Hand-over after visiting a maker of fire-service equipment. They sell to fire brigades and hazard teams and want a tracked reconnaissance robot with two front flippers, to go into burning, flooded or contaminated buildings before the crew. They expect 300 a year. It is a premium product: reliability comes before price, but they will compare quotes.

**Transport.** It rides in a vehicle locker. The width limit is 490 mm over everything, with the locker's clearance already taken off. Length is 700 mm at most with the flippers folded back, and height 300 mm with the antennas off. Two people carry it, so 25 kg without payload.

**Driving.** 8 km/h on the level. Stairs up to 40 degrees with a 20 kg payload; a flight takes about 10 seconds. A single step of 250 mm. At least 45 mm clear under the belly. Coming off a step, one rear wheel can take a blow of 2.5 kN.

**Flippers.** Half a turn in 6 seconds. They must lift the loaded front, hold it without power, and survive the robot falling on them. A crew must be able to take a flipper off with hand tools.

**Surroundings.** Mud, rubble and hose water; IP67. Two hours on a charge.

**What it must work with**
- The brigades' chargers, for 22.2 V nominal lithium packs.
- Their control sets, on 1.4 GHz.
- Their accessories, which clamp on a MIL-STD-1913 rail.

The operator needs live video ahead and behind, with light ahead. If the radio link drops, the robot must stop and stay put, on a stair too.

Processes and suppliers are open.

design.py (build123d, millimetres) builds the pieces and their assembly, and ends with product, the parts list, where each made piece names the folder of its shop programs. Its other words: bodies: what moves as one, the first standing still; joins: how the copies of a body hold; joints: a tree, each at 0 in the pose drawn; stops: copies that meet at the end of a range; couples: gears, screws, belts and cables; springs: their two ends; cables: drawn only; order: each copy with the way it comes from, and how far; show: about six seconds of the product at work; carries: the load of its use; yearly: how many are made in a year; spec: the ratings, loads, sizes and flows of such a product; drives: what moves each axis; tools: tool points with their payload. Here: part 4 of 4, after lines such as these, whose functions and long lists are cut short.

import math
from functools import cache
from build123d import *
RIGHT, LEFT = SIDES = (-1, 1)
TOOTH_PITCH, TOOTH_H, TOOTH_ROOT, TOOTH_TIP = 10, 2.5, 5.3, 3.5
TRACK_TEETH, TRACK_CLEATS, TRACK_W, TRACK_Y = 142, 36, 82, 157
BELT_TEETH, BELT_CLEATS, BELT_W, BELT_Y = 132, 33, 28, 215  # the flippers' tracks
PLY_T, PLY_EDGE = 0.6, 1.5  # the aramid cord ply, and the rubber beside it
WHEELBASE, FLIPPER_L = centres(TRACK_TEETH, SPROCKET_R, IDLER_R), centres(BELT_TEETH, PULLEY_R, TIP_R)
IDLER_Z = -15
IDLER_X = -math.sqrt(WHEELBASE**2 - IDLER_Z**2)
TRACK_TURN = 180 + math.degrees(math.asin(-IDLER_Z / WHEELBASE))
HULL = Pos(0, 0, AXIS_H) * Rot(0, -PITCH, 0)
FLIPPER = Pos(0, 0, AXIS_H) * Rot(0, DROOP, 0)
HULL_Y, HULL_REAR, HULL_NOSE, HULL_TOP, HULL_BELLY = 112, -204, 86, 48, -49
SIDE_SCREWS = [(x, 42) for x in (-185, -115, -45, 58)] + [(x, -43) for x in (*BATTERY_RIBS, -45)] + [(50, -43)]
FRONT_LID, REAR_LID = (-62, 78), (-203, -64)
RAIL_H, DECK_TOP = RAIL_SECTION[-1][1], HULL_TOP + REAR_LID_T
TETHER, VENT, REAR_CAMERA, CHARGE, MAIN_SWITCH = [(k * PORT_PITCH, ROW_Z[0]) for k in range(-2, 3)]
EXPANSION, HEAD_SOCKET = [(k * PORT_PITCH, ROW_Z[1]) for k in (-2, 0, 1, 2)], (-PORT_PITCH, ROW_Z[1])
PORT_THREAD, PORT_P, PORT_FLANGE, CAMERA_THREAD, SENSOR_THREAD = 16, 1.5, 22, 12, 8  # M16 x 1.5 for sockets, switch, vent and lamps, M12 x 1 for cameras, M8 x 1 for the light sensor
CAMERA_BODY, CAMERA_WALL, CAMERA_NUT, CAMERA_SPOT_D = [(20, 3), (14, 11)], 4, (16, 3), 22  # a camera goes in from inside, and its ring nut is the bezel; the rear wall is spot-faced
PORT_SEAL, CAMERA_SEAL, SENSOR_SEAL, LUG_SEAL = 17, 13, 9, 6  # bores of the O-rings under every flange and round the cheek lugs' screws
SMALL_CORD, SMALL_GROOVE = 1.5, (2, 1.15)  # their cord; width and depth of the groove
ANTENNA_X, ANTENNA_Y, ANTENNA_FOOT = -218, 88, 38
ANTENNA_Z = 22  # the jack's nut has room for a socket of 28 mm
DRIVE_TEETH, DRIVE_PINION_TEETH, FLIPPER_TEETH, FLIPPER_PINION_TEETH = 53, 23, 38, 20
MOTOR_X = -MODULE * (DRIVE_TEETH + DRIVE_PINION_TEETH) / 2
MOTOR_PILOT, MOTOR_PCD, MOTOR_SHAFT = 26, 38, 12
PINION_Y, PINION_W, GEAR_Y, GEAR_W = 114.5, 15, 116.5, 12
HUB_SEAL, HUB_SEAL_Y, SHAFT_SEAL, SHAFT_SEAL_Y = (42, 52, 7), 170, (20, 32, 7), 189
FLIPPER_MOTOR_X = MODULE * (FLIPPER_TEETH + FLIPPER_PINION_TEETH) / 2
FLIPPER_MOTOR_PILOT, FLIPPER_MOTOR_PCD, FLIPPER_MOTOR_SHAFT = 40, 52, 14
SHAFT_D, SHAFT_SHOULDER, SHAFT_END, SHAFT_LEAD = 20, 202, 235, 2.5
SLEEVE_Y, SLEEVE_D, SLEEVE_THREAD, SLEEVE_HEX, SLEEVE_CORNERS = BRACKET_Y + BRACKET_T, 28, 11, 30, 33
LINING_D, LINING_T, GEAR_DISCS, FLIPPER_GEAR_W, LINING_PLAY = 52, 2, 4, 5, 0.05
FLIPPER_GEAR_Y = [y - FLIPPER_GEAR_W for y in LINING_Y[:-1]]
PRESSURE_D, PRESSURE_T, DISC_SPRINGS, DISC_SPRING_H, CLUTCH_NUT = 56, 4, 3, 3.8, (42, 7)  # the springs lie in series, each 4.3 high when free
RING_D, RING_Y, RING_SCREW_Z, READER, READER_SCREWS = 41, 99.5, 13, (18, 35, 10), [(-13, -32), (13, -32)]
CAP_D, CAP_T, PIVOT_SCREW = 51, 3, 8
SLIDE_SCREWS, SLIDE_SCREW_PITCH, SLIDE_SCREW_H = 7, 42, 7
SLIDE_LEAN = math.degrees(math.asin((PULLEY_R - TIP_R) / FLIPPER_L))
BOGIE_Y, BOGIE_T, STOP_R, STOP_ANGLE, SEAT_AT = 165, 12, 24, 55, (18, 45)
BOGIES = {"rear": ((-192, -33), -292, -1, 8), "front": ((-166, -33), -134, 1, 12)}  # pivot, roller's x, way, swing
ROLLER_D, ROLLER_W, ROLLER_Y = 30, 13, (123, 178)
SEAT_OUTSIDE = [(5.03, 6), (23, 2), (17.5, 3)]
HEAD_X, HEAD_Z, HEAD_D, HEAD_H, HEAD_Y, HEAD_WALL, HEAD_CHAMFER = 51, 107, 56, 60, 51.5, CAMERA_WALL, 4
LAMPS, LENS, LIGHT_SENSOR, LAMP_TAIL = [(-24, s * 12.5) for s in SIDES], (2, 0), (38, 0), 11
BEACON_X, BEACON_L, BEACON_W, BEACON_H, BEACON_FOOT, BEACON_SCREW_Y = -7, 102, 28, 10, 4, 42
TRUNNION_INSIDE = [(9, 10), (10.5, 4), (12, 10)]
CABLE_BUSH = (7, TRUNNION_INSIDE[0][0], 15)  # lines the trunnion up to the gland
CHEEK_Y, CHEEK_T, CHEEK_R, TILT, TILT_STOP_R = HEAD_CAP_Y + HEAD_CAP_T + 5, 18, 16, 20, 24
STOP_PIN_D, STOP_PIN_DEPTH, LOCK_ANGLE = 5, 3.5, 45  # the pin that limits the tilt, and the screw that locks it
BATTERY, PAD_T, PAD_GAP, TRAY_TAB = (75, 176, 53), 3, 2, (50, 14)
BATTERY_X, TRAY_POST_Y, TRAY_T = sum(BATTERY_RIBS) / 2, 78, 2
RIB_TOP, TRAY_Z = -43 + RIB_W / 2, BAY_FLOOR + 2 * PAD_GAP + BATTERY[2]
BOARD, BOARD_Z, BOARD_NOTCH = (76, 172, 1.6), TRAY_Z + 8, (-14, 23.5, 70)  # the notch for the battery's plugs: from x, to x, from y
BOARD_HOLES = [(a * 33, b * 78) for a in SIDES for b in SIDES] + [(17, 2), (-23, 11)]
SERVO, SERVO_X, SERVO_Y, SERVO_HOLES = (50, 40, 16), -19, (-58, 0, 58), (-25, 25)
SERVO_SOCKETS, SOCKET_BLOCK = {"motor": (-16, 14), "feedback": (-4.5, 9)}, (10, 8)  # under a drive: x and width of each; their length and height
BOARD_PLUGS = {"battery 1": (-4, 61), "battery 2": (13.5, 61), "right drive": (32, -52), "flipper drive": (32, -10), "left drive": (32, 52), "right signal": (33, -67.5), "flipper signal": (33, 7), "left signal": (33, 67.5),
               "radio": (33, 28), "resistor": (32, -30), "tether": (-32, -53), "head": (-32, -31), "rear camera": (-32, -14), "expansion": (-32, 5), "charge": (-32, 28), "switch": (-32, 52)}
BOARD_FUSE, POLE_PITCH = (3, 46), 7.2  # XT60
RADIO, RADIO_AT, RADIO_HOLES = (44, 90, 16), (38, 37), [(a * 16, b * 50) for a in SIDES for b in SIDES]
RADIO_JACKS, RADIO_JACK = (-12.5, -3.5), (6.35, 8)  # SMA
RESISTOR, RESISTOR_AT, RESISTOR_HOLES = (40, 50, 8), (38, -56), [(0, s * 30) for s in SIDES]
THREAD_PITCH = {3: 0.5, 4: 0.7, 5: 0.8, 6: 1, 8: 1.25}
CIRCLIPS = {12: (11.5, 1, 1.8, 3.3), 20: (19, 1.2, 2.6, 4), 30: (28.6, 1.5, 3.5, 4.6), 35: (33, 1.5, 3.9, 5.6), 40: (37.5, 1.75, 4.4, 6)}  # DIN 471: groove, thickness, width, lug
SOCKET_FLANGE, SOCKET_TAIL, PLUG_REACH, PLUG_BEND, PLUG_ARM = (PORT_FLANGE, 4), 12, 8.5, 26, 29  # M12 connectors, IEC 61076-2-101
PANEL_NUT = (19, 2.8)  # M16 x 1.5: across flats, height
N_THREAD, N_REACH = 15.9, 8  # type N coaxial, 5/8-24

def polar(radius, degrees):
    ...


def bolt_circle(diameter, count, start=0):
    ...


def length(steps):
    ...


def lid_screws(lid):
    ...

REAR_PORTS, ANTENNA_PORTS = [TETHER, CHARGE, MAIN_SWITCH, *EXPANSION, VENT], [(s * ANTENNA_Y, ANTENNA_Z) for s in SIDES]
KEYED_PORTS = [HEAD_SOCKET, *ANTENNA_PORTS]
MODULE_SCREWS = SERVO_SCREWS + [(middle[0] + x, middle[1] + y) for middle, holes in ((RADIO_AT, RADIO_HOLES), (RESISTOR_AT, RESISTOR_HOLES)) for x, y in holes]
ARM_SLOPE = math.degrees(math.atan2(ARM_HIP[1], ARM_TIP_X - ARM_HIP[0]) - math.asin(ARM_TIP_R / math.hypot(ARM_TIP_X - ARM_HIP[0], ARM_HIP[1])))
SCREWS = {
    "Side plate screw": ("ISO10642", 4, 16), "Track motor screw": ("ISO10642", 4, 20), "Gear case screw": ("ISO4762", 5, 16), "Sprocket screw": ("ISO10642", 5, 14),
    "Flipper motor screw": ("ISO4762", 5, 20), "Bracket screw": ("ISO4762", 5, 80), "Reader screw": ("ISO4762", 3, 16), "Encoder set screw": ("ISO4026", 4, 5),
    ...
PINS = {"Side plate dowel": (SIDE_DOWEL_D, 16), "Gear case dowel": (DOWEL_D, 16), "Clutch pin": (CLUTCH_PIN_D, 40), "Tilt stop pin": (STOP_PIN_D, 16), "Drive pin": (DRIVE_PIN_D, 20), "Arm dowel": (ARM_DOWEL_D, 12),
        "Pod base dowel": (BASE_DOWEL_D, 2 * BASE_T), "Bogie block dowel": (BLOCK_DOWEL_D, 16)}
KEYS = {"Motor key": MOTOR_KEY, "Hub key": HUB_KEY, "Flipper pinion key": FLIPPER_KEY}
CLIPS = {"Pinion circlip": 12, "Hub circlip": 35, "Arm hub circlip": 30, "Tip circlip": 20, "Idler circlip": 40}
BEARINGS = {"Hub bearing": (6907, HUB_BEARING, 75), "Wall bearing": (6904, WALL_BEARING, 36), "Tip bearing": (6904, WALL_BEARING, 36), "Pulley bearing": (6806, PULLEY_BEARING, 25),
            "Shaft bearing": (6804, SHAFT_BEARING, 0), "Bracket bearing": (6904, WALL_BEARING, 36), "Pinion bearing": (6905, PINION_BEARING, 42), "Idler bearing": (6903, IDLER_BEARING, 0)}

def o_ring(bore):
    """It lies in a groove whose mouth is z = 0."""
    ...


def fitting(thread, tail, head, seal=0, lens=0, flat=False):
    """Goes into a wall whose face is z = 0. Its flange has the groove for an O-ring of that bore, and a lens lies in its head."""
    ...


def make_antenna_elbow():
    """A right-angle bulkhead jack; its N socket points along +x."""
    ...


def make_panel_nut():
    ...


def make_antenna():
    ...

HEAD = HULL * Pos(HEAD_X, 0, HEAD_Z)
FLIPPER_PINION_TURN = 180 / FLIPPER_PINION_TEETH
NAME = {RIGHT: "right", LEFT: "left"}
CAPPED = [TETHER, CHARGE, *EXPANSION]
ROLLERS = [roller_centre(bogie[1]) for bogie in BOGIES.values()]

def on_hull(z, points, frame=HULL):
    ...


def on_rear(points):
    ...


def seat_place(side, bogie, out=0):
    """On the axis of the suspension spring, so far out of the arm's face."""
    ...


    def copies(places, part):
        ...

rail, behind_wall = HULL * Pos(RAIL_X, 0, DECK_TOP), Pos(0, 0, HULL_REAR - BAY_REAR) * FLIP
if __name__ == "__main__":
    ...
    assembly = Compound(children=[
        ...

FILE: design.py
        on_rear([MAIN_SWITCH])[0] * fitting(PORT_THREAD, SOCKET_TAIL + 6, [(PORT_FLANGE, 2.5), (12, 0.5)], PORT_SEAL),  # Main switch
        on_rear([VENT])[0] * fitting(PORT_THREAD, 8, [(PORT_FLANGE, 6)], PORT_SEAL),  # Vent
        *copies(on_rear(ANTENNA_PORTS), make_antenna_elbow()),  # Antenna elbow
        *copies(on_rear(KEYED_PORTS + REAR_PORTS), o_ring(PORT_SEAL)),  # Port seal
        *copies([place * behind_wall for place in on_rear(ANTENNA_PORTS)], make_panel_nut()),  # Antenna nut
        *copies(on_hull(ANTENNA_FOOT, [(ANTENNA_X, s * ANTENNA_Y) for s in SIDES]), make_antenna()),  # Antenna
    ])


# ================================================================ the product
def point(x, y, z, frame=HULL):
    return [round(v, 3) for v in (frame * Pos(x, y, z)).position]


def way(x, y, z, frame=HULL):
    return [round(v, 5) for v in (frame * Pos(x, y, z)).position - frame.position]


def first(name, count, start=0):
    return [f"{name}-{start + k + 1}" for k in range(count)]


def of(side, name, count=1):
    """One side's copies of a piece of which each side has so many."""
    return first(name, count, count * (side == LEFT))


def one(side, name, count=1, which=0):
    return of(side, name, count)[which]


def handed(side, name):
    return f"{NAME[side].capitalize()} {name}-1"


def thread(male, d, pitch, start, end, x=0, y=0):
    return {"male": male, "d": d, "pitch": pitch, "from": [x, y, start], "to": [x, y, end]}


def made(material, finish, *names, **more):
    return {name: {"folder": name.lower().replace(" ", "_"), "material": material, "finish": finish, **more} for name in names}


def bought(name, material, finish, grams, *threads):
    return {"bought": name, "material": material, "finish": finish, "grams": grams, **({"threads": list(threads)} if threads else {})}


def bearing_rings(name):
    number, size, grams = BEARINGS[name]
    sold = "ball bearing {}-2RS, {} x {} x {}".format(number, *size)
    return {f"{name} {part}": bought(sold, "bearing steel 100Cr6", "bright steel", round(share * grams, 1)) if grams else {"bought": f"BEARING {number}"} for part, share in (("inner", 0.35), ("outer", 0.65))}


ALUMINIUM, PROFILE, SHEET, STRONG = "aluminium 6061-T6", "aluminium 6063-T6", "aluminium 5052-H32", "aluminium 7075-T6"
ORANGE, BLACK, BRIGHT = "#f0540c paint", "black anodised", "aluminium"
TRACK_MOTOR = "brushless servo gear motor 24 V 180 W 3000 rpm, planetary gearbox 5:1, with encoder, winding thermistor and spring brake"
FLIPPER_MOTOR = "brushless gear motor 24 V 80 W 3000 rpm, planetary gearbox size 60, 256:1, 44 N m rated, 70 peak, 88 in a stop, with Hall sensors and spring brake"
ROLLER = f"polyurethane-tyred ball bearing roller 6 x {ROLLER_D} x {ROLLER_W}"
flange_threads = lambda circle, d: [thread(False, d, THREAD_PITCH[d], 0, -10, round(x, 3), round(y, 3)) for x, y in bolt_circle(circle, 4, 45)]
WALL_THREAD = thread(True, PORT_THREAD, PORT_P, 0, -SOCKET_TAIL)
SOCKET_CODINGS = {"Socket": "Y, 8 pins, 6 A", "Head socket": "A, 12 pins, 1.5 A", "Tether socket": "A, 8 pins, 2 A", "Charge socket": "T, 4 pins, 12 A"}
N_JACK = {"male": True, "d": N_THREAD, "pitch": 1.06, **{end: [ANTENNA_FOOT - ANTENNA_Z + x, 0, HULL_REAR - ANTENNA_X] for end, x in (("from", 0), ("to", N_REACH))}}

pieces = {
    **made(PROFILE, ORANGE, "Hull", "Right pod shell", "Left pod shell"),
    **made(ALUMINIUM, ORANGE, "Right side plate", "Left side plate", "Front lid", "Rear lid", "Flipper arm", "Tail bow"),
    **made(SHEET, ORANGE, "Inner plate"),
    **made(ALUMINIUM, BLACK, "Gear case", "Axle slider", "Pulley hub", "Idler hub", "Plate post", "Tail handle", "Head cap", "Head cheek", "Cheek lug"),
    **made(PROFILE, BLACK, "Accessory rail", "Rail shoe", "Head body"),
    **made(SHEET, BLACK, "Tip cover"),
    **made(ALUMINIUM, BRIGHT, "Motor bracket", "Bracket post", "Hub spacer", "Bogie block", "Rear bogie arm", "Front bogie arm", "Spring seat"),
    **made(STRONG, BRIGHT, "Bogie post", "Roller axle", "Rear axle"),
    **made(STRONG, BLACK, "Wheel hub", "Arm hub", "Tip axle", "Right pod base", "Left pod base"),
    **made(SHEET, BRIGHT, "Board tray", "Clamp ring", "Tie plate"),
    **made("alloy steel 42CrMo4", "blackened steel", "Drive gear", "Drive pinion", "Flipper gear", "Flipper pinion", "Clutch sleeve", "Pressure plate"),
    **made("hardened shaft steel", "chrome", "Flipper shaft", threads=[thread(False, PIVOT_SCREW, 1.25, SHAFT_END + s * SHAFT_END, SHAFT_END + s * (SHAFT_END - 16)) for s in SIDES]),
    **made("stainless steel 303", "stainless steel", "Tip washer", "Pivot washer"),
    **made("stainless steel 420", "stainless steel", "Seal sleeve"),
    **made("stainless steel 303", "stainless steel", "Head trunnion", threads=[thread(True, 16, 1, 0, 4), thread(False, 12, 1.5, length(TRUNNION_INSIDE[:2]), length(TRUNNION_INSIDE))]),
    **made("PA6-GF30", "black plastic", "Sprocket", "Flipper pulley", "Idler half"),
    **made("acetal (POM)", "black plastic", "Tip wheel", "Pivot cap"),
    **made("HDPE", "black plastic", "Slide rail"),
    **made("rubber CR", "black rubber", "Main track", "Flipper track"),
    **{name: bought(f"endless aramid cord fabric sleeve {teeth * TOOTH_PITCH} x {width - 2 * PLY_EDGE:g} x {PLY_T}, dipped for bonding", "fabric", "yellow fabric", grams)
       for name, teeth, width, grams in (("Main track cord", TRACK_TEETH, TRACK_W, 80), ("Flipper track cord", BELT_TEETH, BELT_W, 24))},
    **made("rubber NBR", "black rubber", "Side gasket", "Head gasket"),
    **made("phosphor bronze", "bronze", "Friction lining"),
    **made("foam", "dark grey foam", "Battery pad"),
    **made("spring steel", "zinc steel", "Bogie spring"),
    **made("FR4", "green", "Control board"),
    **{name: {"bought": f"{standard} M{d}x{long}", "finish": "blackened stainless steel" if name == "Slide rail screw" else "stainless steel"} for name, (standard, d, long) in SCREWS.items()},
    **{name: {"bought": f"ISO2338 {d}x{long}"} for name, (d, long) in PINS.items() if name != "Clutch pin"},
    "Clutch pin": bought("hardened dowel pin {} m6 x {}, steel, ISO 8734".format(*PINS["Clutch pin"]), "bearing steel 100Cr6", "bright steel", 8.9),
    **{name: bought(f"parallel key DIN6885 A {b} x {h} x {long}, steel C45", "steel C45", "bright steel", round(b * h * long * 0.0072, 1)) for name, (b, h, long, _) in KEYS.items()},
    **{name: bought(f"shaft circlip DIN 471 {d} x {CIRCLIPS[d][1]}", "stainless spring steel 301", "stainless steel", round(d * d / 300, 1)) | {"flexible": True} for name, d in CLIPS.items()},
    **{part: entry for name in BEARINGS for part, entry in bearing_rings(name).items()},
    "Bore circlip": bought("bore circlip DIN 472 55 x 2, groove 58 x 2.15", "spring steel", "blackened spring steel", 9) | {"flexible": True},
    "Hub seal": bought("rotary shaft seal {} x {} x {}, type DC, two lips with stainless springs, nbr".format(*HUB_SEAL), "rubber", "black rubber", 12),
    "Shaft seal": bought("rotary shaft seal {} x {} x {}, type DC, two lips with stainless springs, nbr".format(*SHAFT_SEAL), "rubber", "black rubber", 7),
    "Front lid seal": bought("O-ring 189 x 2.5, NBR", "rubber NBR", "black rubber", 4),
    "Rear lid seal": bought("O-ring 189 x 2.5, NBR", "rubber NBR", "black rubber", 4),
    "Gear case seal": bought("O-ring 106 x 2, NBR", "rubber NBR", "black rubber", 1.3),
    **{name: bought(f"O-ring {bore} x {SMALL_CORD}, NBR", "rubber NBR", "black rubber", 0.1)
       for name, bore in (("Port seal", PORT_SEAL), ("Lamp seal", PORT_SEAL), ("Camera seal", CAMERA_SEAL), ("Sensor seal", SENSOR_SEAL), ("Lug seal", LUG_SEAL))},
    "Track motor": bought(TRACK_MOTOR, "steel and aluminium", "black paint", 1150, *flange_threads(MOTOR_PCD, 4)),
    "Track motor shaft": bought(TRACK_MOTOR, "steel", "bright steel", 85),
    "Flipper motor": bought(FLIPPER_MOTOR, "steel and aluminium", "black paint", 1350, *flange_threads(FLIPPER_MOTOR_PCD, 5)),
    "Flipper motor shaft": bought(FLIPPER_MOTOR, "steel", "bright steel", 100),
    "Disc spring": bought("disc spring DIN 2093 A, 56 x 28.5 x 3, 11400 N", "spring steel", "blackened spring steel", 43),
    "Clutch nut": bought("slotted nut DIN 70852 M28x1.5, 42 x 7", "steel C45", "zinc steel", 40, thread(False, SLEEVE_D, 1.5, 0, CLUTCH_NUT[1])),
    "Encoder ring": bought("magnetic encoder ring 41, bore 20, absolute", "mild steel S235", "black magnetic rim on steel", 95,
                           {"male": False, "d": 4, "pitch": 0.7, "from": [SHAFT_D / 2 + 5, 0, RING_SCREW_Z], "to": [SHAFT_D / 2, 0, RING_SCREW_Z]}),
    "Encoder reader": bought("magnetic encoder reader, absolute 18 bit, 5 V", "zinc die casting", "zinc", 32),
    "Bogie bush": bought("flanged plain bush 10 x 12 x 10, flange 18, plastic", "filled pa6 with solid lubricant", "dark grey plastic", 0.7),
    "Cable bush": bought("plain bush {} x {} x {}, plastic".format(*CABLE_BUSH), "PA6", "dark grey plastic", 0.4),
    "Rear wheel washer": bought("large washer ISO 7093 M8", "stainless steel 304", "stainless steel", 6.2),
    "Roller": bought(ROLLER, "steel and polyurethane", "#7a4a12 plastic", 16),
    "Roller inner": bought(ROLLER, "bearing steel 100Cr6", "bright steel", 6),
    "Jack nut": {"bought": "ISO4032 M4"}, "Bow nut": {"bought": "ISO10511 M4"}, "Lug nut": {"bought": "ISO10511 M4"},
    "Board standoff": {"bought": "STANDOFF M3x8"}, "Cable gland": {"bought": "GLAND M12", "finish": "black plastic"},
    "Blanking plug": bought("screw plug M12x1.5 with O-ring, hexagon socket 6", "PA6", "black plastic", 2, thread(True, 12, 1.5, 0, -8)),
    "Tray standoff": bought("male-female hexagon standoff M4 x 50 + 6, 7 across flats, aluminium", ALUMINIUM, BRIGHT, 6, thread(True, 4, 0.7, 0, -6), thread(False, 4, 0.7, TRAY_Z - RIB_TOP, TRAY_Z - RIB_TOP - 8)),
    "Battery": bought("lithium-ion battery pack 6S4P 18650, 22.2 V 14 Ah, 40 A, with protection board and thermistor", "lithium cells", "blue plastic", 1350),
    "Servo drive": bought("brushless servo drive 24 V, 25 A rated, 50 A peak, CAN, with safe torque off, thermistor input and brake output", "aluminium", BLACK, 60),
    "Brake resistor": bought("flat thick-film braking resistor 3.9 ohm, 200 W on a heat sink", "aluminium", BRIGHT, 45),
    "Radio computer": bought("video and data radio 1.4 GHz with Ethernet switch and video computer, 12 V 10 W", "aluminium", BLACK, 130),
    **{name: bought(f"circular connector M12 {coding}, panel, front mount M16x1.5, 30 V, IP67", "brass, nickel plated", "nickel", 20, WALL_THREAD, thread(False, 12, 1, SOCKET_FLANGE[1], SOCKET_FLANGE[1] - PLUG_REACH - 0.5))
       for name, coding in SOCKET_CODINGS.items()},
    "Socket cap": bought("screw cap for M12 socket, IP67", "PA6", "black plastic", 2, thread(True, 12, 1, 0, -PLUG_REACH)),
    "Head plug": bought("circular cable plug M12 A, 12 pins, angled, 30 V, 1.5 A", "pa66", "black plastic", 23, thread(True, 12, 1, 0, PLUG_REACH)),
    "Main switch": bought("panel push button M16x1.5, latching, 24 V 3 A, IP67", "stainless steel 304", "stainless steel", 16, WALL_THREAD),
    "Vent": bought("membrane vent plug M16x1.5, IP68", "PA6", "black plastic", 3, thread(True, PORT_THREAD, PORT_P, 0, -8)),
    "Camera": bought("HD panel camera, rear mount, M12x1 with flat, 12 V 1.5 W, IP67", "aluminium and glass", "black paint", 12, thread(True, CAMERA_THREAD, 1, 0, -CAMERA_WALL - CAMERA_NUT[1])),
    "Camera nut": bought("slotted round panel nut M12x1, {} wide, {} thick, brass".format(*CAMERA_NUT), "brass", "black paint", 2, thread(False, CAMERA_THREAD, 1, 0, CAMERA_NUT[1])),
    "Lamp": bought("LED spot lamp M16x1.5, white, 12 V 3 W, IP67", "aluminium and glass", "chrome", 14, thread(True, PORT_THREAD, PORT_P, 0, -LAMP_TAIL)),
    "Light sensor": bought("light sensor M8x1, 12 V, IP67", "brass and glass", "black plastic", 4, thread(True, SENSOR_THREAD, 1, 0, -LAMP_TAIL)),
    "Beacon": bought("LED flashing lamp, blue, surface mount with gasket, 12 V 3 W, IP67", "PC", "#3a5bff plastic", 45),
    "Antenna elbow": bought("right-angle bulkhead jack, type N, 50 ohm, M16x1.5, IP67", "brass, nickel plated", "black paint", 55, WALL_THREAD, N_JACK),
    **{name: bought("hex lock nut M16x1.5, {} across flats, {} high".format(*PANEL_NUT), "brass, nickel plated", "nickel", 3, thread(False, PORT_THREAD, PORT_P, 0, PANEL_NUT[1])) for name in ("Antenna nut", "Head socket nut")},
    "Antenna": bought("omnidirectional antenna 1.4 GHz, 370 long, spring base, N plug", "glass fibre", "black plastic", 130, thread(False, N_THREAD, 1.06, 0, N_REACH + 1)),
}


def each(side, **counts):
    """One side's copies of several pieces; an underscore stands for a space."""
    return [copy for name, count in counts.items() for copy in of(side, name.replace("_", " "), count)]


def bogie_copies(side, k):
    part = lambda name, count=1: of(side, name, 2 * count)[k * count:(k + 1) * count]
    return of(side, f"{list(BOGIES)[k].capitalize()} bogie arm") + part("Bogie bush") + part("Spring seat") + part("Roller axle") + part("Roller inner", 2) + part("Roller screw", 2)


FURTHER_DISCS = range(2, GEAR_DISCS + 1)
bodies = {
    "hull": ["Hull-1"],
    "flippers": ["Flipper shaft-1", "Clutch sleeve-1", "Clutch pin-1", *first("Friction lining", GEAR_DISCS + 1), "Pressure plate-1", *first("Disc spring", DISC_SPRINGS), "Clutch nut-1", "Bracket bearing inner-1",
                 "Encoder ring-1", "Encoder set screw-1"]
    + [copy for side in SIDES for copy in each(side, Wall_bearing_inner=1, Shaft_bearing_inner=1, Flipper_arm=1, Arm_hub=1, Arm_dowel=3, Arm_hub_screw=6, Arm_hub_circlip=1, Pivot_washer=1, Pivot_screw=1, Pivot_cap=1, Pulley_bearing_inner=2,
                                               Inner_plate=1, Plate_post=3, Inner_plate_screw=3, Slide_rail=2, Slide_rail_screw=2 * SLIDE_SCREWS, Tip_bearing_inner=2, Tip_axle=1, Tip_circlip=1, Tip_washer=1,
                                               Tip_axle_screw=2, Draw_screw=1, Tip_cover=1, Tip_cover_screw=4, Flipper_track=1, Flipper_track_cord=1)],
    "flipper gear": ["Flipper gear-1"],
    **{f"gear disc {k}": [f"Flipper gear-{k}"] for k in FURTHER_DISCS},
    "flipper pinion": ["Flipper motor shaft-1", "Flipper pinion key-1", "Flipper pinion-1", *first("Pinion bearing inner", 2)],
    "head": ["Head body-1", "Cable bush-1", "Cable gland-1", "Blanking plug-1", *first("Lamp", 2), *first("Lamp seal", 2), "Camera-1", "Camera seal-1", "Camera nut-1", "Light sensor-1", "Sensor seal-1", "Beacon-1"]
    + [copy for side in SIDES for copy in each(side, Head_gasket=1, Head_cap=1, Head_cap_screw=4, Head_trunnion=1, Tilt_stop_pin=1, Beacon_screw=1)],
}
ACROSS = [0, 1, 0]
hinge = lambda name, on, where, axis=ACROSS, **more: {"name": name, "type": "hinge", "on": on, "moves": name, "at": where, "axis": axis, **more}
joints = [
    hinge("flippers", "hull", point(0, 0, 0), [0, -1, 0], moves="flipper gear"),  # the gear rides on the clutch sleeve, and the shaft in the hull's bearings
    hinge("slip clutch", "flipper gear", point(0, -FLIPPER_GEAR_Y[0], 0), [0, -1, 0], moves="flippers", holds_by=["Friction lining-1", "Flipper gear-1"]),  # slips in a fall
    hinge("flipper pinion", "hull", point(FLIPPER_MOTOR_X, -FLIPPER_GEAR_Y[0], 0), [0, -1, 0]),
    *[hinge(f"gear disc {k}", "hull", point(0, -FLIPPER_GEAR_Y[k - 1], 0), [0, -1, 0]) for k in FURTHER_DISCS],
    hinge("head", "hull", point(0, 0, 0, HEAD), range=[-TILT, TILT], holds_by=["Tilt lock screw-1", "Head trunnion-1"]),  # aimed by hand
]
couples = [{"follows": "flipper pinion", "drive": "flippers", "ratio": -FLIPPER_TEETH / FLIPPER_PINION_TEETH, "between": ["Flipper pinion-1", "Flipper gear-1"]}]
couples += [{"follows": f"gear disc {k}", "drive": "flipper pinion", "ratio": -FLIPPER_PINION_TEETH / FLIPPER_TEETH, "between": [f"Flipper gear-{k}", "Flipper pinion-1"]} for k in FURTHER_DISCS]
stops = [{"joint": "head", "at": s * TILT, "between": ["Tilt stop pin-1", "Head cheek-1"]} for s in SIDES]
springs = []
# Screws and the clutch nut go in with a threadlocker that hand tools undo. Gears, clutch and the room between each seal's lips are greased.
joins = [["Clutch pin-1", "Flipper shaft-1", "press"], ["Cable bush-1", "Head trunnion-1", "press"], ["Bracket bearing outer-1", "Motor bracket-1", "press"], ["Pinion bearing outer-1", "Right side plate-1", "press"],
         ["Pinion bearing outer-2", "Motor bracket-1", "press"], ["Battery pad-1", "Hull-1", "glue"], ["Battery pad-2", "Board tray-1", "glue"],
         *[[post, "Board tray-1", "press"] for post in first("Board standoff", len(BOARD_HOLES))]]

def add_side(side):
    """One side's wheels, belts and suspension."""
    name, plate = NAME[side], handed(side, "side plate")
    bodies[f"{name} track"] = each(side, Wheel_hub=1, Seal_sleeve=1, Drive_pin=3, Hub_key=1, Hub_circlip=1, Hub_spacer=1, Hub_bearing_inner=2, Drive_gear=1, Shaft_bearing_outer=1, Shaft_seal=1, Sprocket=1, Clamp_ring=1,
                                   Sprocket_screw=6, Pulley_hub=1, Flipper_pulley=1, Pulley_screw=6, Pulley_bearing_outer=2)
    bodies[f"{name} pinion"] = each(side, Track_motor_shaft=1, Motor_key=1, Drive_pinion=1, Pinion_circlip=1)
    bodies[f"{name} rear wheel"] = each(side, Idler_hub=1, Idler_bearing_outer=2, Idler_half=2, Idler_circlip=2)
    bodies[f"{name} tip wheel"] = each(side, Tip_wheel=1, Tip_bearing_outer=2)
    joints.extend([hinge(f"{name} track", "hull", point(0, side * TRACK_Y, 0)), hinge(f"{name} pinion", "hull", point(MOTOR_X, side * PINION_Y, 0)),
                   hinge(f"{name} rear wheel", "hull", point(IDLER_X, side * TRACK_Y, IDLER_Z)), hinge(f"{name} tip wheel", "flippers", point(FLIPPER_L, side * BELT_Y, 0, FLIPPER))])
    couples.extend([{"follows": f"{name} pinion", "drive": f"{name} track", "ratio": -DRIVE_TEETH / DRIVE_PINION_TEETH, "between": each(side, Drive_pinion=1, Drive_gear=1)},
                    {"follows": f"{name} rear wheel", "drive": f"{name} track", "between": [one(side, "Idler half", 2), one(side, "Sprocket")], "belt": one(side, "Main track")},
                    {"follows": f"{name} tip wheel", "drive": f"{name} track", "between": each(side, Tip_wheel=1, Flipper_pulley=1), "belt": one(side, "Flipper track")}])
    for k, (bogie, ((x, z), _, turn, swing)) in enumerate(BOGIES.items()):
        link = f"{name} {bogie} bogie"
        bodies[link] = bogie_copies(side, k)
        arm, bush, stud, axle = bodies[link][:4]
        joints.append(hinge(link, "hull", point(x, side * BOGIE_Y, z), [0, -turn, 0], range=[0, swing]))
        stops.extend({"joint": link, "at": end, "between": [arm, one(side, "Bogie post", 4, 2 + k)]} for end in (0, swing))
        joins.extend([part, arm, "press"] for part in (bush, stud, axle))
        for n, (row, y) in enumerate(zip(("inner", "outer"), ROLLER_Y)):
            bodies[f"{name} {bogie} {row} roller"] = [one(side, "Roller", 4, 2 * k + n)]
            joints.append(hinge(f"{name} {bogie} {row} roller", link, point(ROLLERS[k][0], side * y, ROLLERS[k][1])))
    ends = [[f"{name} {bogie} bogie", point(0, 0, 0, seat_place(side, bogie, SEAT_OUTSIDE[1][1]))] for bogie in BOGIES]
    springs.append({"copy": one(side, "Bogie spring"), "from": ends[0], "to": ends[1]})
    for housing, parts in (("Hull-1", each(side, Side_plate_dowel=2)), (plate, each(side, Gear_case_dowel=2, Pod_base_dowel=2, Wall_bearing_outer=1)), (one(side, "Gear case"), each(side, Hub_seal=1, Hub_bearing_outer=2)),
                           (one(side, "Wheel hub"), each(side, Shaft_seal=1, Shaft_bearing_outer=1, Drive_pin=3)), (one(side, "Pulley hub"), each(side, Pulley_bearing_outer=2)),
                           (one(side, "Tip wheel"), each(side, Tip_bearing_outer=2)), (one(side, "Idler hub"), each(side, Idler_bearing_outer=2, Idler_half=2)),
                           (one(side, "Head cap"), each(side, Tilt_stop_pin=1)), (one(side, "Flipper arm"), each(side, Arm_dowel=3)),
                           (one(side, "Bogie block"), each(side, Bogie_post=4, Bogie_block_dowel=2))):
        joins.extend([part, housing, "press"] for part in parts)
    joins.append([one(side, "Pivot cap"), one(side, "Flipper arm"), "snap"])
    joins.append([one(side, "Head trunnion"), one(side, "Head cap"), "glue"])  # anaerobic adhesive locks and seals the thread
    joins.append([one(side, "Seal sleeve"), one(side, "Wheel hub"), "glue"])
    joins.extend([one(side, belt), one(side, f"{belt} cord"), "overmould"] for belt in ("Main track", "Flipper track"))


add_side(RIGHT)
add_side(LEFT)


# ---------------------------------------------------------------- order of assembly
UPWARD, DOWNWARD, FORWARD, REARWARD = way(0, 0, 1), way(0, 0, -1), way(1, 0, 0), way(-1, 0, 0)


def put(copies, direction=None, travel=0):
    return {"put": [copies] if isinstance(copies, str) else copies, **({"from": direction, "travel": travel} if direction else {})}


def put_along(copies, *moves):
    return {"put": copies, "path": [[round(v * far, 3) for v in direction] for direction, far in moves]}


def group(name, direction, travel, *steps):
    """Built aside, then put in as one."""
    return [{"group": name, "steps": list(steps)}, put(f"@{name}", direction, travel)]


def rings(side, name, count=1, which=0):
    return [one(side, f"{name} {part}", count, which) for part in ("outer", "inner")]


def wrapped(side, belt):
    """A track, moulded round its cord ply, is laid round what is there."""
    name = f"{NAME[side]} {belt.lower()} moulding"
    return [{"group": name, "steps": [put(of(side, f"{belt} cord")), {"put": of(side, belt), "in_place": "poured"}]}, {"put": [f"@{name}"], "in_place": "wound"}]


def drive_steps(side):
    out, back, mine = [0, side, 0], [0, -side, 0], lambda name, count=1: of(side, name, count)
    plate = [put(handed(side, "side plate")), put(mine("Pod base dowel", 2), out, 20), put(rings(side, "Wall bearing"), back, 20)]
    drive = [put(mine("Track motor") + mine("Track motor shaft"), back, 375), put(mine("Track motor screw", 4), out, 150),
             put_along(mine("Motor key"), (FORWARD, 8), (out, 125)),
             put(mine("Drive pinion"), out, 125), put(mine("Pinion circlip"), out, 110), put(mine("Gear case dowel", 2), out, 135),
             *group(f"{NAME[side]} gear case", out, 130,
                    put(mine("Gear case")), put(mine("Hub seal"), back, 70), put(rings(side, "Hub bearing", 2, 1), back, 60), put(mine("Hub spacer"), back, 50), put(rings(side, "Hub bearing", 2), back, 45),
                    put(mine("Bore circlip"), back, 35), *group(f"{NAME[side]} hub", out, 70, put(mine("Wheel hub")), put(mine("Seal sleeve"), back, 70), put(mine("Drive pin", 3), out, 20)),
                    put_along(mine("Hub key"), (FORWARD, 8), (back, 30)), put(mine("Drive gear"), back, 35), put(mine("Hub circlip"), back, 10),
                    put(rings(side, "Shaft bearing"), out, 20), put(mine("Shaft seal"), out, 15), put(mine("Gear case seal"), back, 10)),
             put(mine("Gear case screw", 4), out, 135)]
    if side == LEFT:
        return plate + drive + [put("Encoder reader-1", back, 110), put(first("Reader screw", 2), back, 110)]
    along = way(1, 0, 0, FLIPPER)
    pack = [copy for pair in zip(first("Friction lining", GEAR_DISCS), first("Flipper gear", GEAR_DISCS)) for copy in pair] + [f"Friction lining-{GEAR_DISCS + 1}", "Pressure plate-1"]
    # The pinion lines up the discs' teeth before the nut is set. A thimble over each square leads the shaft through its seals.
    return plate + [put(rings(side, "Pinion bearing"), back, 110),
                    *group("flipper shaft", back, 245,
                           put("Flipper shaft-1"),
                           *group("clutch", out, 210, put("Clutch sleeve-1"), *[put(copy, back, 60) for copy in (*pack, *first("Disc spring", DISC_SPRINGS), "Clutch nut-1")]),
                           put("Clutch pin-1", along, 55), put("Flipper pinion-1", FORWARD, 30)),
                    put(first("Bracket post", 4), back, 345),
                    *group("flipper motor", back, 350, put(["Flipper motor-1", "Flipper motor shaft-1"]),
                           put("Flipper pinion key-1", way(polar(1, FLIPPER_PINION_TURN)[0], 0, polar(1, FLIPPER_PINION_TURN)[1]), 40),
                           *group("motor bracket", out, 60, put("Motor bracket-1"), put(rings(side, "Bracket bearing"), out, 15), put(rings(side, "Pinion bearing", 2, 1), out, 15)),
                           put(first("Flipper motor screw", 4), out, 85)),
                    put(first("Bracket screw", 4), back, 350), put("Encoder ring-1", back, 160), put("Encoder set screw-1", along, 120), *drive]


def running_gear_steps(side):
    out, back, mine = [0, side, 0], [0, -side, 0], lambda name, count=1: of(side, name, count)
    outer_rollers, along_loop = [], way(polar(-1, TRACK_TURN)[0], 0, polar(-1, TRACK_TURN)[1])
    steps = [put(handed(side, "pod base"), out, 130), put(mine("Pod base screw", 4), out, 140),
             *group(f"{NAME[side]} bogie block", out, 125, put(mine("Bogie block")), put(mine("Bogie block dowel", 2), back, 20), put(mine("Bogie post", 4), out, 20))]
    for k, (bogie, (_, _, turn, _)) in enumerate(BOGIES.items()):
        arm, bush, stud, axle, *inners, inner_screw, outer_screw = bogie_copies(side, k)
        rollers = [[one(side, "Roller", 4, 2 * k + n), inners[n]] for n in (0, 1)]
        steps += group(f"{NAME[side]} {bogie} bogie", out, 125, put(arm), put(bush, back, 15), put(stud, way(-turn, 0, 0), 60), put(axle, back, 20),
                       put(rollers[0], back, 5), put(inner_screw, back, 25))
        outer_rollers += [put(rollers[1], out, 65), put(outer_screw, out, 70)]
    return steps + [
        put(mine("Tie plate"), out, 70), put(mine("Bogie screw", 4), out, 130), put(mine("Bogie spring"), out, 80),  # a spring compressor takes it over the seats
        *group(f"{NAME[side]} pod shell", UPWARD, 200, put(handed(side, "pod shell")), put(mine("Lug bolt"), back, 55), put(mine("Lug nut"), out, 40)),
        put(mine("Pod shell screw", 4), UPWARD, 130),
        *group(f"{NAME[side]} slider", REARWARD, 200, put(mine("Axle slider")), put(mine("Jack nut"), FORWARD, 5), put(mine("Jack bolt"), FORWARD, 45), put(mine("Tail bow"), UPWARD, 10),
               put(mine("Bow screw", 2), DOWNWARD, 50), put_along(mine("Bow nut", 2), (UPWARD, 6.5), (back, 15))),
        put(mine("Slider screw", 4), out, 145), put(mine("Rear axle"), out, 145),
        # The limp track is wrapped round the loose sprocket, the rear wheel is laid in the loop, and the three go on together with the tensioner let off
        *group(f"{NAME[side]} main track", out, 125, put(mine("Sprocket")), *wrapped(side, "Main track"),
               {"group": f"{NAME[side]} rear wheel", "steps": [
                   put(mine("Idler hub")), put(rings(side, "Idler bearing", 2), back, 15), put(rings(side, "Idler bearing", 2, 1), out, 15),
                   put(one(side, "Idler half", 2), out, 40), put(one(side, "Idler half", 2, 1), back, 40), put(one(side, "Idler circlip", 2), out, 15), put(one(side, "Idler circlip", 2, 1), back, 15)]},
               put_along([f"@{NAME[side]} rear wheel"], (along_loop, 200), (out, 90))),
        put(mine("Rear wheel washer"), out, 55), put(mine("Rear wheel screw"), out, 70), put(mine("Clamp ring"), out, 55), put(mine("Sprocket screw", 6), out, 65), *outer_rollers]


def flipper_steps(side):
    out, back, mine = [0, side, 0], [0, -side, 0], lambda name, count=1: of(side, name, count)
    edge = lambda s: way(math.sin(math.radians(ARM_SLOPE)), 0, -side * s * math.cos(math.radians(ARM_SLOPE)), FLIPPER)
    rail = lambda s: way(math.sin(math.radians(SLIDE_LEAN)), 0, -side * s * math.cos(math.radians(SLIDE_LEAN)), FLIPPER)
    # Pulley, inner plate and tip wheel are laid loose in the limp track, and go on the arm together with the tensioner let off
    belt = group(f"{NAME[side]} flipper track", back, 45,
                 *group(f"{NAME[side]} pulley", None, 0, put(mine("Pulley hub")), put(rings(side, "Pulley bearing", 2), back, 25), put(rings(side, "Pulley bearing", 2, 1), out, 15),
                        put(mine("Flipper pulley"), out, 25), put(mine("Pulley screw", 6), out, 40)),
                 *group(f"{NAME[side]} inner plate", back, 40, put(mine("Inner plate")), *[put(one(side, "Slide rail", 2, s > 0), rail(s), 60) for s in SIDES], put(mine("Slide rail screw", 2 * SLIDE_SCREWS), back, 15)),
                 *group(f"{NAME[side]} tip wheel", back, 40, put(mine("Tip wheel")), put(rings(side, "Tip bearing", 2), back, 15), put(rings(side, "Tip bearing", 2, 1), out, 15)),
                 *wrapped(side, "Flipper track"))
    return [*group(f"{NAME[side]} flipper", out, 55,
                   put(mine("Flipper arm")), put(mine("Arm dowel", 3), back, 15), put(mine("Arm hub"), back, 15), put(mine("Arm hub screw", 6), back, 40),
                   put(mine("Tip axle"), back, 40), put(mine("Tip washer"), out, 10), put(mine("Tip axle screw", 2), out, 20), put(mine("Draw screw"), way(1, 0, 0, FLIPPER), 35),
                   put(mine("Plate post", 3), back, 40), *belt, put(mine("Arm hub circlip"), back, 20), put(mine("Tip circlip"), back, 15), put(mine("Inner plate screw", 3), back, 50),
                   put(mine("Tip cover"), out, 15), *[put(mine("Tip cover screw", 4)[1 + s:3 + s], edge(s), 80) for s in SIDES]),
            put(mine("Pivot washer"), out, 15), put(mine("Pivot screw"), out, 25), put(mine("Pivot cap"), out, 15)]


def head_steps(side):
    out, mine = [0, side, 0], lambda name, count=1: of(side, name, count)
    bush = [put("Cable bush-1", out, 35)] if side == RIGHT else []
    return [put(mine("Head gasket"), out, 10), put(mine("Head cap"), out, 10), put(mine("Head cap screw", 4), out, 20), put(mine("Head trunnion"), out, 15), *bush, put(mine("Tilt stop pin"), out, 35),
            put("Cable gland-1" if side == RIGHT else "Blanking plug-1", out, 15), put(mine("Head cheek"), out, 45), put(mine("Tilt lock screw"), way(polar(1, LOCK_ANGLE)[0], 0, polar(1, LOCK_ANGLE)[1]), 60)]


def sealed(fittings, seals, out, back):
    """Each fitting takes its O-ring, and goes into its wall from outside."""
    return [step for part, seal in zip(fittings, seals) for step in group(f"sealed {part}", out, 60, put(part), put(seal, back, 20))]


def camera_steps(number, out, *path):
    camera, seal, nut = (f"{name}-{number}" for name in ("Camera", "Camera seal", "Camera nut"))
    return [{"group": f"sealed {camera}", "steps": [put(camera), put(seal, out, 20)]}, put_along([f"@sealed {camera}"], *path), put(nut, out, 20)]


WALL_FITTINGS = ["Head socket-1", *first("Antenna elbow", 2), "Tether socket-1", "Charge socket-1", "Main switch-1", *first("Socket", len(EXPANSION)), "Vent-1"]
order = [
    put("Hull-1"),
    *camera_steps(2, REARWARD, (FORWARD, 35), (UPWARD, 80)),
    *sealed(WALL_FITTINGS, first("Port seal", len(WALL_FITTINGS)), REARWARD, FORWARD),
    put_along(["Head socket nut-1"], (FORWARD, 35), (UPWARD, 80)),
    put(first("Socket cap", len(CAPPED)), REARWARD, 60),
    *[put_along(of(side, "Antenna nut"), (FORWARD, 35), ([0, side, 0], 40)) for side in SIDES],
    *[step for side in SIDES for step in (put(of(side, "Side plate dowel", 2), [0, side, 0], 20), put(of(side, "Side gasket"), [0, side, 0], 10),
                                          *group(f"{NAME[side]} drive", [0, side, 0], 360, *drive_steps(side)), put(of(side, "Side plate screw", len(SIDE_SCREWS)), [0, side, 0], 145))],
    put(["Battery pad-1", *first("Tray standoff", 4)], UPWARD, 180), put("Battery-1", UPWARD, 180),
    *group("tray", UPWARD, 120, put("Board tray-1"), put(first("Board standoff", len(BOARD_HOLES)), DOWNWARD, 50), put("Battery pad-2", DOWNWARD, 50), put("Control board-1", UPWARD, 50), put(first("Board screw", len(BOARD_HOLES)), UPWARD, 50)),
    put(first("Tray screw", 4), UPWARD, 120),
    *group("front lid", UPWARD, 90, put("Front lid-1"), put(first("Lug seal", 4), UPWARD, 10), put(first("Cheek lug", 2), UPWARD, 40), put(first("Cheek lug screw", 4), DOWNWARD, 40),
           put([*first("Servo drive", 3), "Radio computer-1", "Brake resistor-1"], DOWNWARD, 50),
           put(first("Module screw", len(MODULE_SCREWS)), DOWNWARD, 70), put("Front lid seal-1", DOWNWARD, 70)),
    put(first("Front lid screw", len(lid_screws(FRONT_LID))), UPWARD, 100),
    *group("rear lid", UPWARD, 130, put("Rear lid-1"), put("Accessory rail-1", UPWARD, 50), put(first("Rail screw", 2), UPWARD, 60),
           put("Rail shoe-1", ACROSS, 135), put(["Shoe key screw-1", *first("Shoe clamp screw", 2)], UPWARD, 20), put("Rear lid seal-1", DOWNWARD, 60)),
    put(first("Rear lid screw", len(lid_screws(REAR_LID))), UPWARD, 140),
    *[step for side in SIDES for step in running_gear_steps(side)],
    put("Tail handle-1", REARWARD, 120), *[put_along(of(side, "Handle screw"), ([0, -side, 0], 25), (UPWARD, 320)) for side in SIDES],
    *[step for side in SIDES for step in flipper_steps(side)],
    *group("head", FORWARD, 500, put("Head body-1"), *camera_steps(1, FORWARD, (REARWARD, 15), (ACROSS, 80)),
           *sealed([*first("Lamp", 2), "Light sensor-1"], [*first("Lamp seal", 2), "Sensor seal-1"], FORWARD, REARWARD), put("Beacon-1", UPWARD, 20), put(first("Beacon screw", 2), UPWARD, 30),
           *head_steps(RIGHT), *head_steps(LEFT)),
    put(first("Cheek screw", 2), FORWARD, 450),
    put_along(["Head plug-1"], (REARWARD, 15), (UPWARD, 300)), put(first("Antenna", 2), UPWARD, 300),
]


# ---------------------------------------------------------------- electrics
def cable(d, *stations, finish="black rubber"):
    """Stations are (place, direction) in hull coordinates, with "head" after them where the head carries them."""
    return {"d": d, "finish": finish, "through": [[body[0] if body else "hull", point(*place), way(*direction)] for place, direction, *body in stations]}


def plug(name):
    return BATTERY_X + BOARD_PLUGS[name][0], BOARD_PLUGS[name][1], BOARD_Z + BOARD[2]


def in_head(x, y, z):
    return HEAD_X + x, y, HEAD_Z + z


def socket(drive, name):
    """The station in one of a drive's sockets."""
    return (SERVO_X + SERVO_SOCKETS[name][0], SERVO_Y[drive] - SERVO[1] / 2 + SOCKET_BLOCK[0] - 6, MODULE_Z - SOCKET_BLOCK[1] / 2), Y


def pigtail(d, name, aside=0, finish="black rubber"):
    """A drive's fixed lead, which runs back over the track motors to its plug on the board."""
    x, y, z = plug(name)
    return cable(d, ((x, y + aside, z), (0.9, 0, 0.45)), ((-68, y + aside, PASS_Z), X), ((SERVO_X - SERVO[0] / 2, y + aside, PASS_Z), X), finish=finish)


TAILS, MODULE_Z, PASS_Z = HULL_REAR + SOCKET_TAIL, HULL_TOP - SERVO[2], 34
RADIO_REAR, POLES = RADIO_AT[0] - RADIO[0] / 2, ((POLE_PITCH / 2, "red rubber"), (-POLE_PITCH / 2, "black rubber"))
X, Y, Z, NX, NY, NZ = (1, 0, 0), (0, 1, 0), (0, 0, 1), (-1, 0, 0), (0, -1, 0), (0, 0, -1)
# Drive rail: battery, 22.2 V (25.2 full), 40 A -> two pairs of 4 mm2 wires and two XT60 side by side (60 A together) -> 40 A fuse -> relay K1, 50 A at 30 V DC
#   -> an XT60 (30 A, 60 peak) and two 4 mm2 wires to each servo drive, whose current limit is set to 27 A.
#   Precharge has its own transistor behind the main switch, and is on for half a second before K1 closes: through 6.8 ohm the idle drives (4.5 W) come to 20 V, with 0.35 W in a 3 W resistor.
#   The drives together draw 35 A at most. A track motor takes 9 A rated and 27 A peak in its windings; both at peak on a stair, at 0.5 m/s, draw 22 A from the battery.
#   Braking charges the battery. If that is full or K1 is open, a chopper that lives on this rail switches the brake resistor in at 27 V: 187 W, against 156 W down a stair with the payload.
# Own rails, behind the main switch and a 3 A fuse: 12 V 3 A for radio computer and rear camera; 3.3 V 0.1 A for the controller and the drives' CAN bus. None of these leaves the hull.
# Outside rails, behind a switch of the controller and self-resetting fuses: 24 V 2 A to the expansion sockets (6 A contacts; the fuse trips by 5 A), and short-circuit-proof converters for the head (12 V 1 A)
#   and for tether and expansion sockets (12 V 2 A). These sockets have a second CAN bus and an RS-485 line, whose transceivers bear +-60 V and have their own 3.3 V; each pair has a TVS array at its plug.
#   A short outside, of a rail or a signal, leaves radio, controller and drives running.
# Stop: K1's coil and the drives' safe-torque-off inputs lie in parallel behind the main switch and the controller's transistor. The switch, a stop command or a lost link
#   blocks the drives and cuts their brake outputs, so that the spring brakes close; K1 opens some 10 ms later, without load. The drive rail is then dead, and the cameras stay on.
# Servo drives 1 and 3: right and left track motor. Drive 2: flipper motor and the shaft's encoder. Each has a signal lead from the board (CAN, safe torque off),
#   a motor lead (three phases, 1.5 mm2 PTFE for the tracks) and a feedback lead (Hall sensors, encoder, thermistor, brake). The last two are plugged in with the front lid held 90 mm up,
#   and then lie in loops beside the motors; all other leads of that lid are plugged in through the rear window.
# Head cable: 12 V, lamp and beacon outputs, video and light sensor. Radio computer: 12 V, data and video from the board; a coaxial lead to each antenna.
# Each kind of socket has its own coding. Charge: through a diode and a 5 A fuse to the battery, so that it is dead without the charger.
#   Tether: 12 V and the second CAN bus from the board, Ethernet from the radio computer. Expansion: 24 V, 12 V, that bus and RS-485.
cables = [
    *[cable(4.5, ((x - 13, BATTERY[1] / 2, -8), Y), ((x - 12, 103, 9), Z), ((x - 6, 87, 26), (0.35, -0.95, 0)), ((x, *plug(name)[1:]), (0, -0.95, -0.3)), finish=finish)
      for name in ("battery 1", "battery 2") for aside, finish in POLES for x in [plug(name)[0] + aside]],
    *[pigtail(4.5, f"{name} drive", *pole) for name in ("right", "flipper", "left") for pole in POLES],
    *[pigtail(3, f"{name} signal") for name in ("right", "flipper", "left")],
    cable(6, socket(0, "motor"), ((-30, -30, 19), Y), ((-28, 15, 17), Y), ((-25, 48, -8), NZ), ((-29, 22, -33), (-0.1, -1, 0)), ((-41, -7, -19), (-0.6, -0.3, 0.72))),
    cable(4, socket(0, "feedback"), ((-22, -30, 20), Y), ((-19, 12, 15), Y), ((-16, 38, -10), NZ), ((-19, 12, -38), NY), ((-41, -15, -19), (-0.64, 0, 0.77))),
    cable(6, socket(2, "motor"), ((-31, 66, 23), (0.25, 0.85, -0.45)), ((-26, 84, -6), NZ), ((-14, 62, -33), (0.4, -0.9, -0.15)), ((-6, 36, -30), (0, -0.95, 0.3)), ((-34, 14, -10), (-0.9, 0, 0.4))),
    cable(4, socket(2, "feedback"), ((-17, 70, 0), NZ), ((-2, 54, -22), (0.5, -0.85, -0.1)), ((4, 26, -22), NY), ((-34, 6, -10), (-0.9, 0, 0.4))),
    cable(4, socket(1, "motor"), ((-18, 14, 26), (0.7, 0.7, -0.1)), ((2, 42, 25), (0.5, 0.85, 0)), ((26, 58, 27), X), ((52, 58, 27), X), ((68, 74, 26), Y), ((52, 90, 26), NX), ((30, 80, 18), (-0.6, -0.6, -0.5))),
    cable(3, socket(1, "feedback"), ((-10, 10, 21), (0.5, 0.85, -0.2)), ((4, 48, 19), (0.5, 0.85, 0.1)), ((28, 63, 27), X), ((52, 63, 27), X), ((63, 74, 26), Y), ((52, 85, 25), NX), ((36, 84, 18.5), (-0.8, 0, -0.6))),
    cable(3, socket(1, "feedback"), ((-13, 14, 17), (0.3, 0.95, -0.2)), ((-2, 44, 14), (0.4, 0.9, 0)), ((15, 62, -2), (0.2, 0.2, -1)), ((38, 64, -30), X), ((58, 79, -30), Y), ((40, 95, -30), NX),
          ((READER[1] / 2, 95, -30), NX)),
    *[cable(2.5, ((x, y + s * 2, z), (0.9, 0, 0.45)), ((-68, y + s * 2, PASS_Z), X), ((-35, y + s * 2, PASS_Z), X), ((-2, y + s * 2, 42), (1, -0.1, 0.1)),
            ((RESISTOR_AT[0] - RESISTOR[0] / 2, y - 5 + s * 2, 43), (1, -0.3, 0))) for s in SIDES for x, y, z in [plug("resistor")]],
    cable(4, (plug("radio"), (0.9, 0, 0.45)), ((-68, 29, PASS_Z), X), ((RADIO_REAR, 29, PASS_Z), X)),
    cable(4, ((TAILS, *TETHER), (0.8, 0, 0.6)), ((-150, -55, 41), (0.95, 0.3, 0)), ((-105, -22, 40), (0.9, 0.4, -0.15)), ((-68, -21, PASS_Z), X), ((-35, -23, PASS_Z), X), ((6, -23, 39.5), (1, 0, 0.15)),
          ((28, RADIO_AT[1] - RADIO[1] / 2, 42), Y)),
    *[cable(3, ((RADIO_REAR - RADIO_JACK[1], y, HULL_TOP - RADIO[2] / 2), NX), ((-35, y, PASS_Z), NX), ((-75, y, 35), NX), ((-125, 15 + s * 45, 47), (-0.6, 0.8 * s, 0)),
            ((-165, s * 85, 33), (-0.9, 0.3 * s, -0.4)), ((TAILS, s * ANTENNA_Y, ANTENNA_Z), NX)) for s, jack in zip(SIDES, RADIO_JACKS) for y in [RADIO_AT[1] + jack]],
    *[cable(3, ((TAILS + tail, *port), (0.8, 0, 0.6)), (plug(name), (0.8, 0, -0.6))) for name, port, tail in (("tether", TETHER, 0), ("rear camera", REAR_CAMERA, 8), ("charge", CHARGE, 0), ("switch", MAIN_SWITCH, 6))],
    *[cable(3, ((TAILS, *port), (0.7, 0, 0.7)), ((-185, port[0] + 9, 25), Z), ((-175.5, port[0] + 7, 35), X), (plug(name), NZ)) for name, port in (("head", HEAD_SOCKET), ("expansion", EXPANSION[1]))],
    *[cable(3, ((TAILS, *a), (0.7, 0.7, 0)), ((TAILS, *b), (-0.7, 0.7, 0))) for a, b in zip(EXPANSION, EXPANSION[1:])],
    cable(6.5, ((HULL_REAR - SOCKET_FLANGE[1] + PLUG_REACH - PLUG_BEND, HEAD_SOCKET[0], HEAD_SOCKET[1] + PLUG_ARM), Z), ((-190, -34, 61), X), ((-85, -26, 66), (1, 0.1, 0.1)), ((-35, -22, 78), (0.9, 0, 0.4)),
          ((0, -44, 104), (0.5, -0.7, 0.5)), (in_head(-28, -99, 29), (0.1, -1, 0)), (in_head(-14, -119, 14.5), (0.7, 0, -0.7)), (in_head(0, -99, 0), Y, "head"), (in_head(0, -46, 0), Y, "head"), finish="grey rubber"),
    *[cable(2, (in_head(0, -46, 0), Y, "head"), (in_head(HEAD_D / 2 - tail, y, z), (0.7, 0.7, 0), "head")) for (y, z), tail in (*[(lamp, LAMP_TAIL) for lamp in LAMPS], (LENS, HEAD_WALL + length(CAMERA_BODY)))],
    cable(2, (in_head(0, -46, 0), Y, "head"), (in_head(-4, 5, 0), Y, "head"), (in_head(HEAD_D / 2 - LAMP_TAIL, *LIGHT_SENSOR), X, "head")),
    cable(2, (in_head(0, -46, 0), Y, "head"), (in_head(BEACON_X, 0, HEAD_H / 2 - HEAD_WALL - 1), Z, "head")),
]

TRACK_RATIO, FLIPPER_RATIO = 5 * DRIVE_TEETH / DRIVE_PINION_TEETH, 256 * FLIPPER_TEETH / FLIPPER_PINION_TEETH
MOTOR_SPEED = 3000 * 6  # degrees a second
#   0.57 N m x 11.5 x 0.92 = 6 N m a side at 9 A, and 18.1 N m at 27 A for half a minute, up to 1.1 m/s.
#   Stairs are short-time duty: each drive reads its motor's thermistor, warns at 110 C, and at 130 C holds the robot on the brakes until the winding has cooled.
# Flippers: the gearbox's 44 N m x 1.9 x 0.97 = 81 N m; the drive's current limit gives 99. Raising the hull takes 39 N m, or up to 88 with payload and scrub.
#   The clutch slips at 108 to 132 N m: at most 69 N m on the gearbox, which bears 70, and 2.5 kN on each 6904 and 6905 (static ratings 3.7 and 4.5 kN).

product = {
    "name": "Tracked reconnaissance robot with flippers",
    "yearly": 300,
    "pieces": pieces, "bodies": bodies, "joins": joins, "joints": joints, "stops": stops, "couples": couples, "springs": springs, "cables": cables, "order": order,
    "drives": [*[{"joint": f"{NAME[side]} track", "by": each(side, Track_motor=1, Track_motor_shaft=1), "rated": 6, "peak": 18.1, "speed": round(MOTOR_SPEED / TRACK_RATIO), "brake": True} for side in SIDES],
               {"joint": "flippers", "by": ["Flipper motor-1", "Flipper motor shaft-1"], "rated": 81, "peak": 99, "speed": round(MOTOR_SPEED / FLIPPER_RATIO), "brake": True}],
    "tools": [{"on": "Rear lid-1", "at": point(sum(REAR_LID) / 2, 0, DECK_TOP), "payload_kg": 20}],
    "carries": [{"on": ["Rear lid-1"], "newtons": 196}],
    "show": [{"light": True, "seconds": 0.5}, {"move": {"right track": 360, "left track": 360}, "seconds": 1.5, "steady": True}, {"move": {"flippers": 200}, "seconds": 2},
             {"move": {"flippers": 0, "right track": 720, "left track": 0}, "seconds": 2}],
    "spec": {"size": [None, 490, None], "grams": 25000, "volts": 22.2, "ip": 67, "run_hours": 2},
}
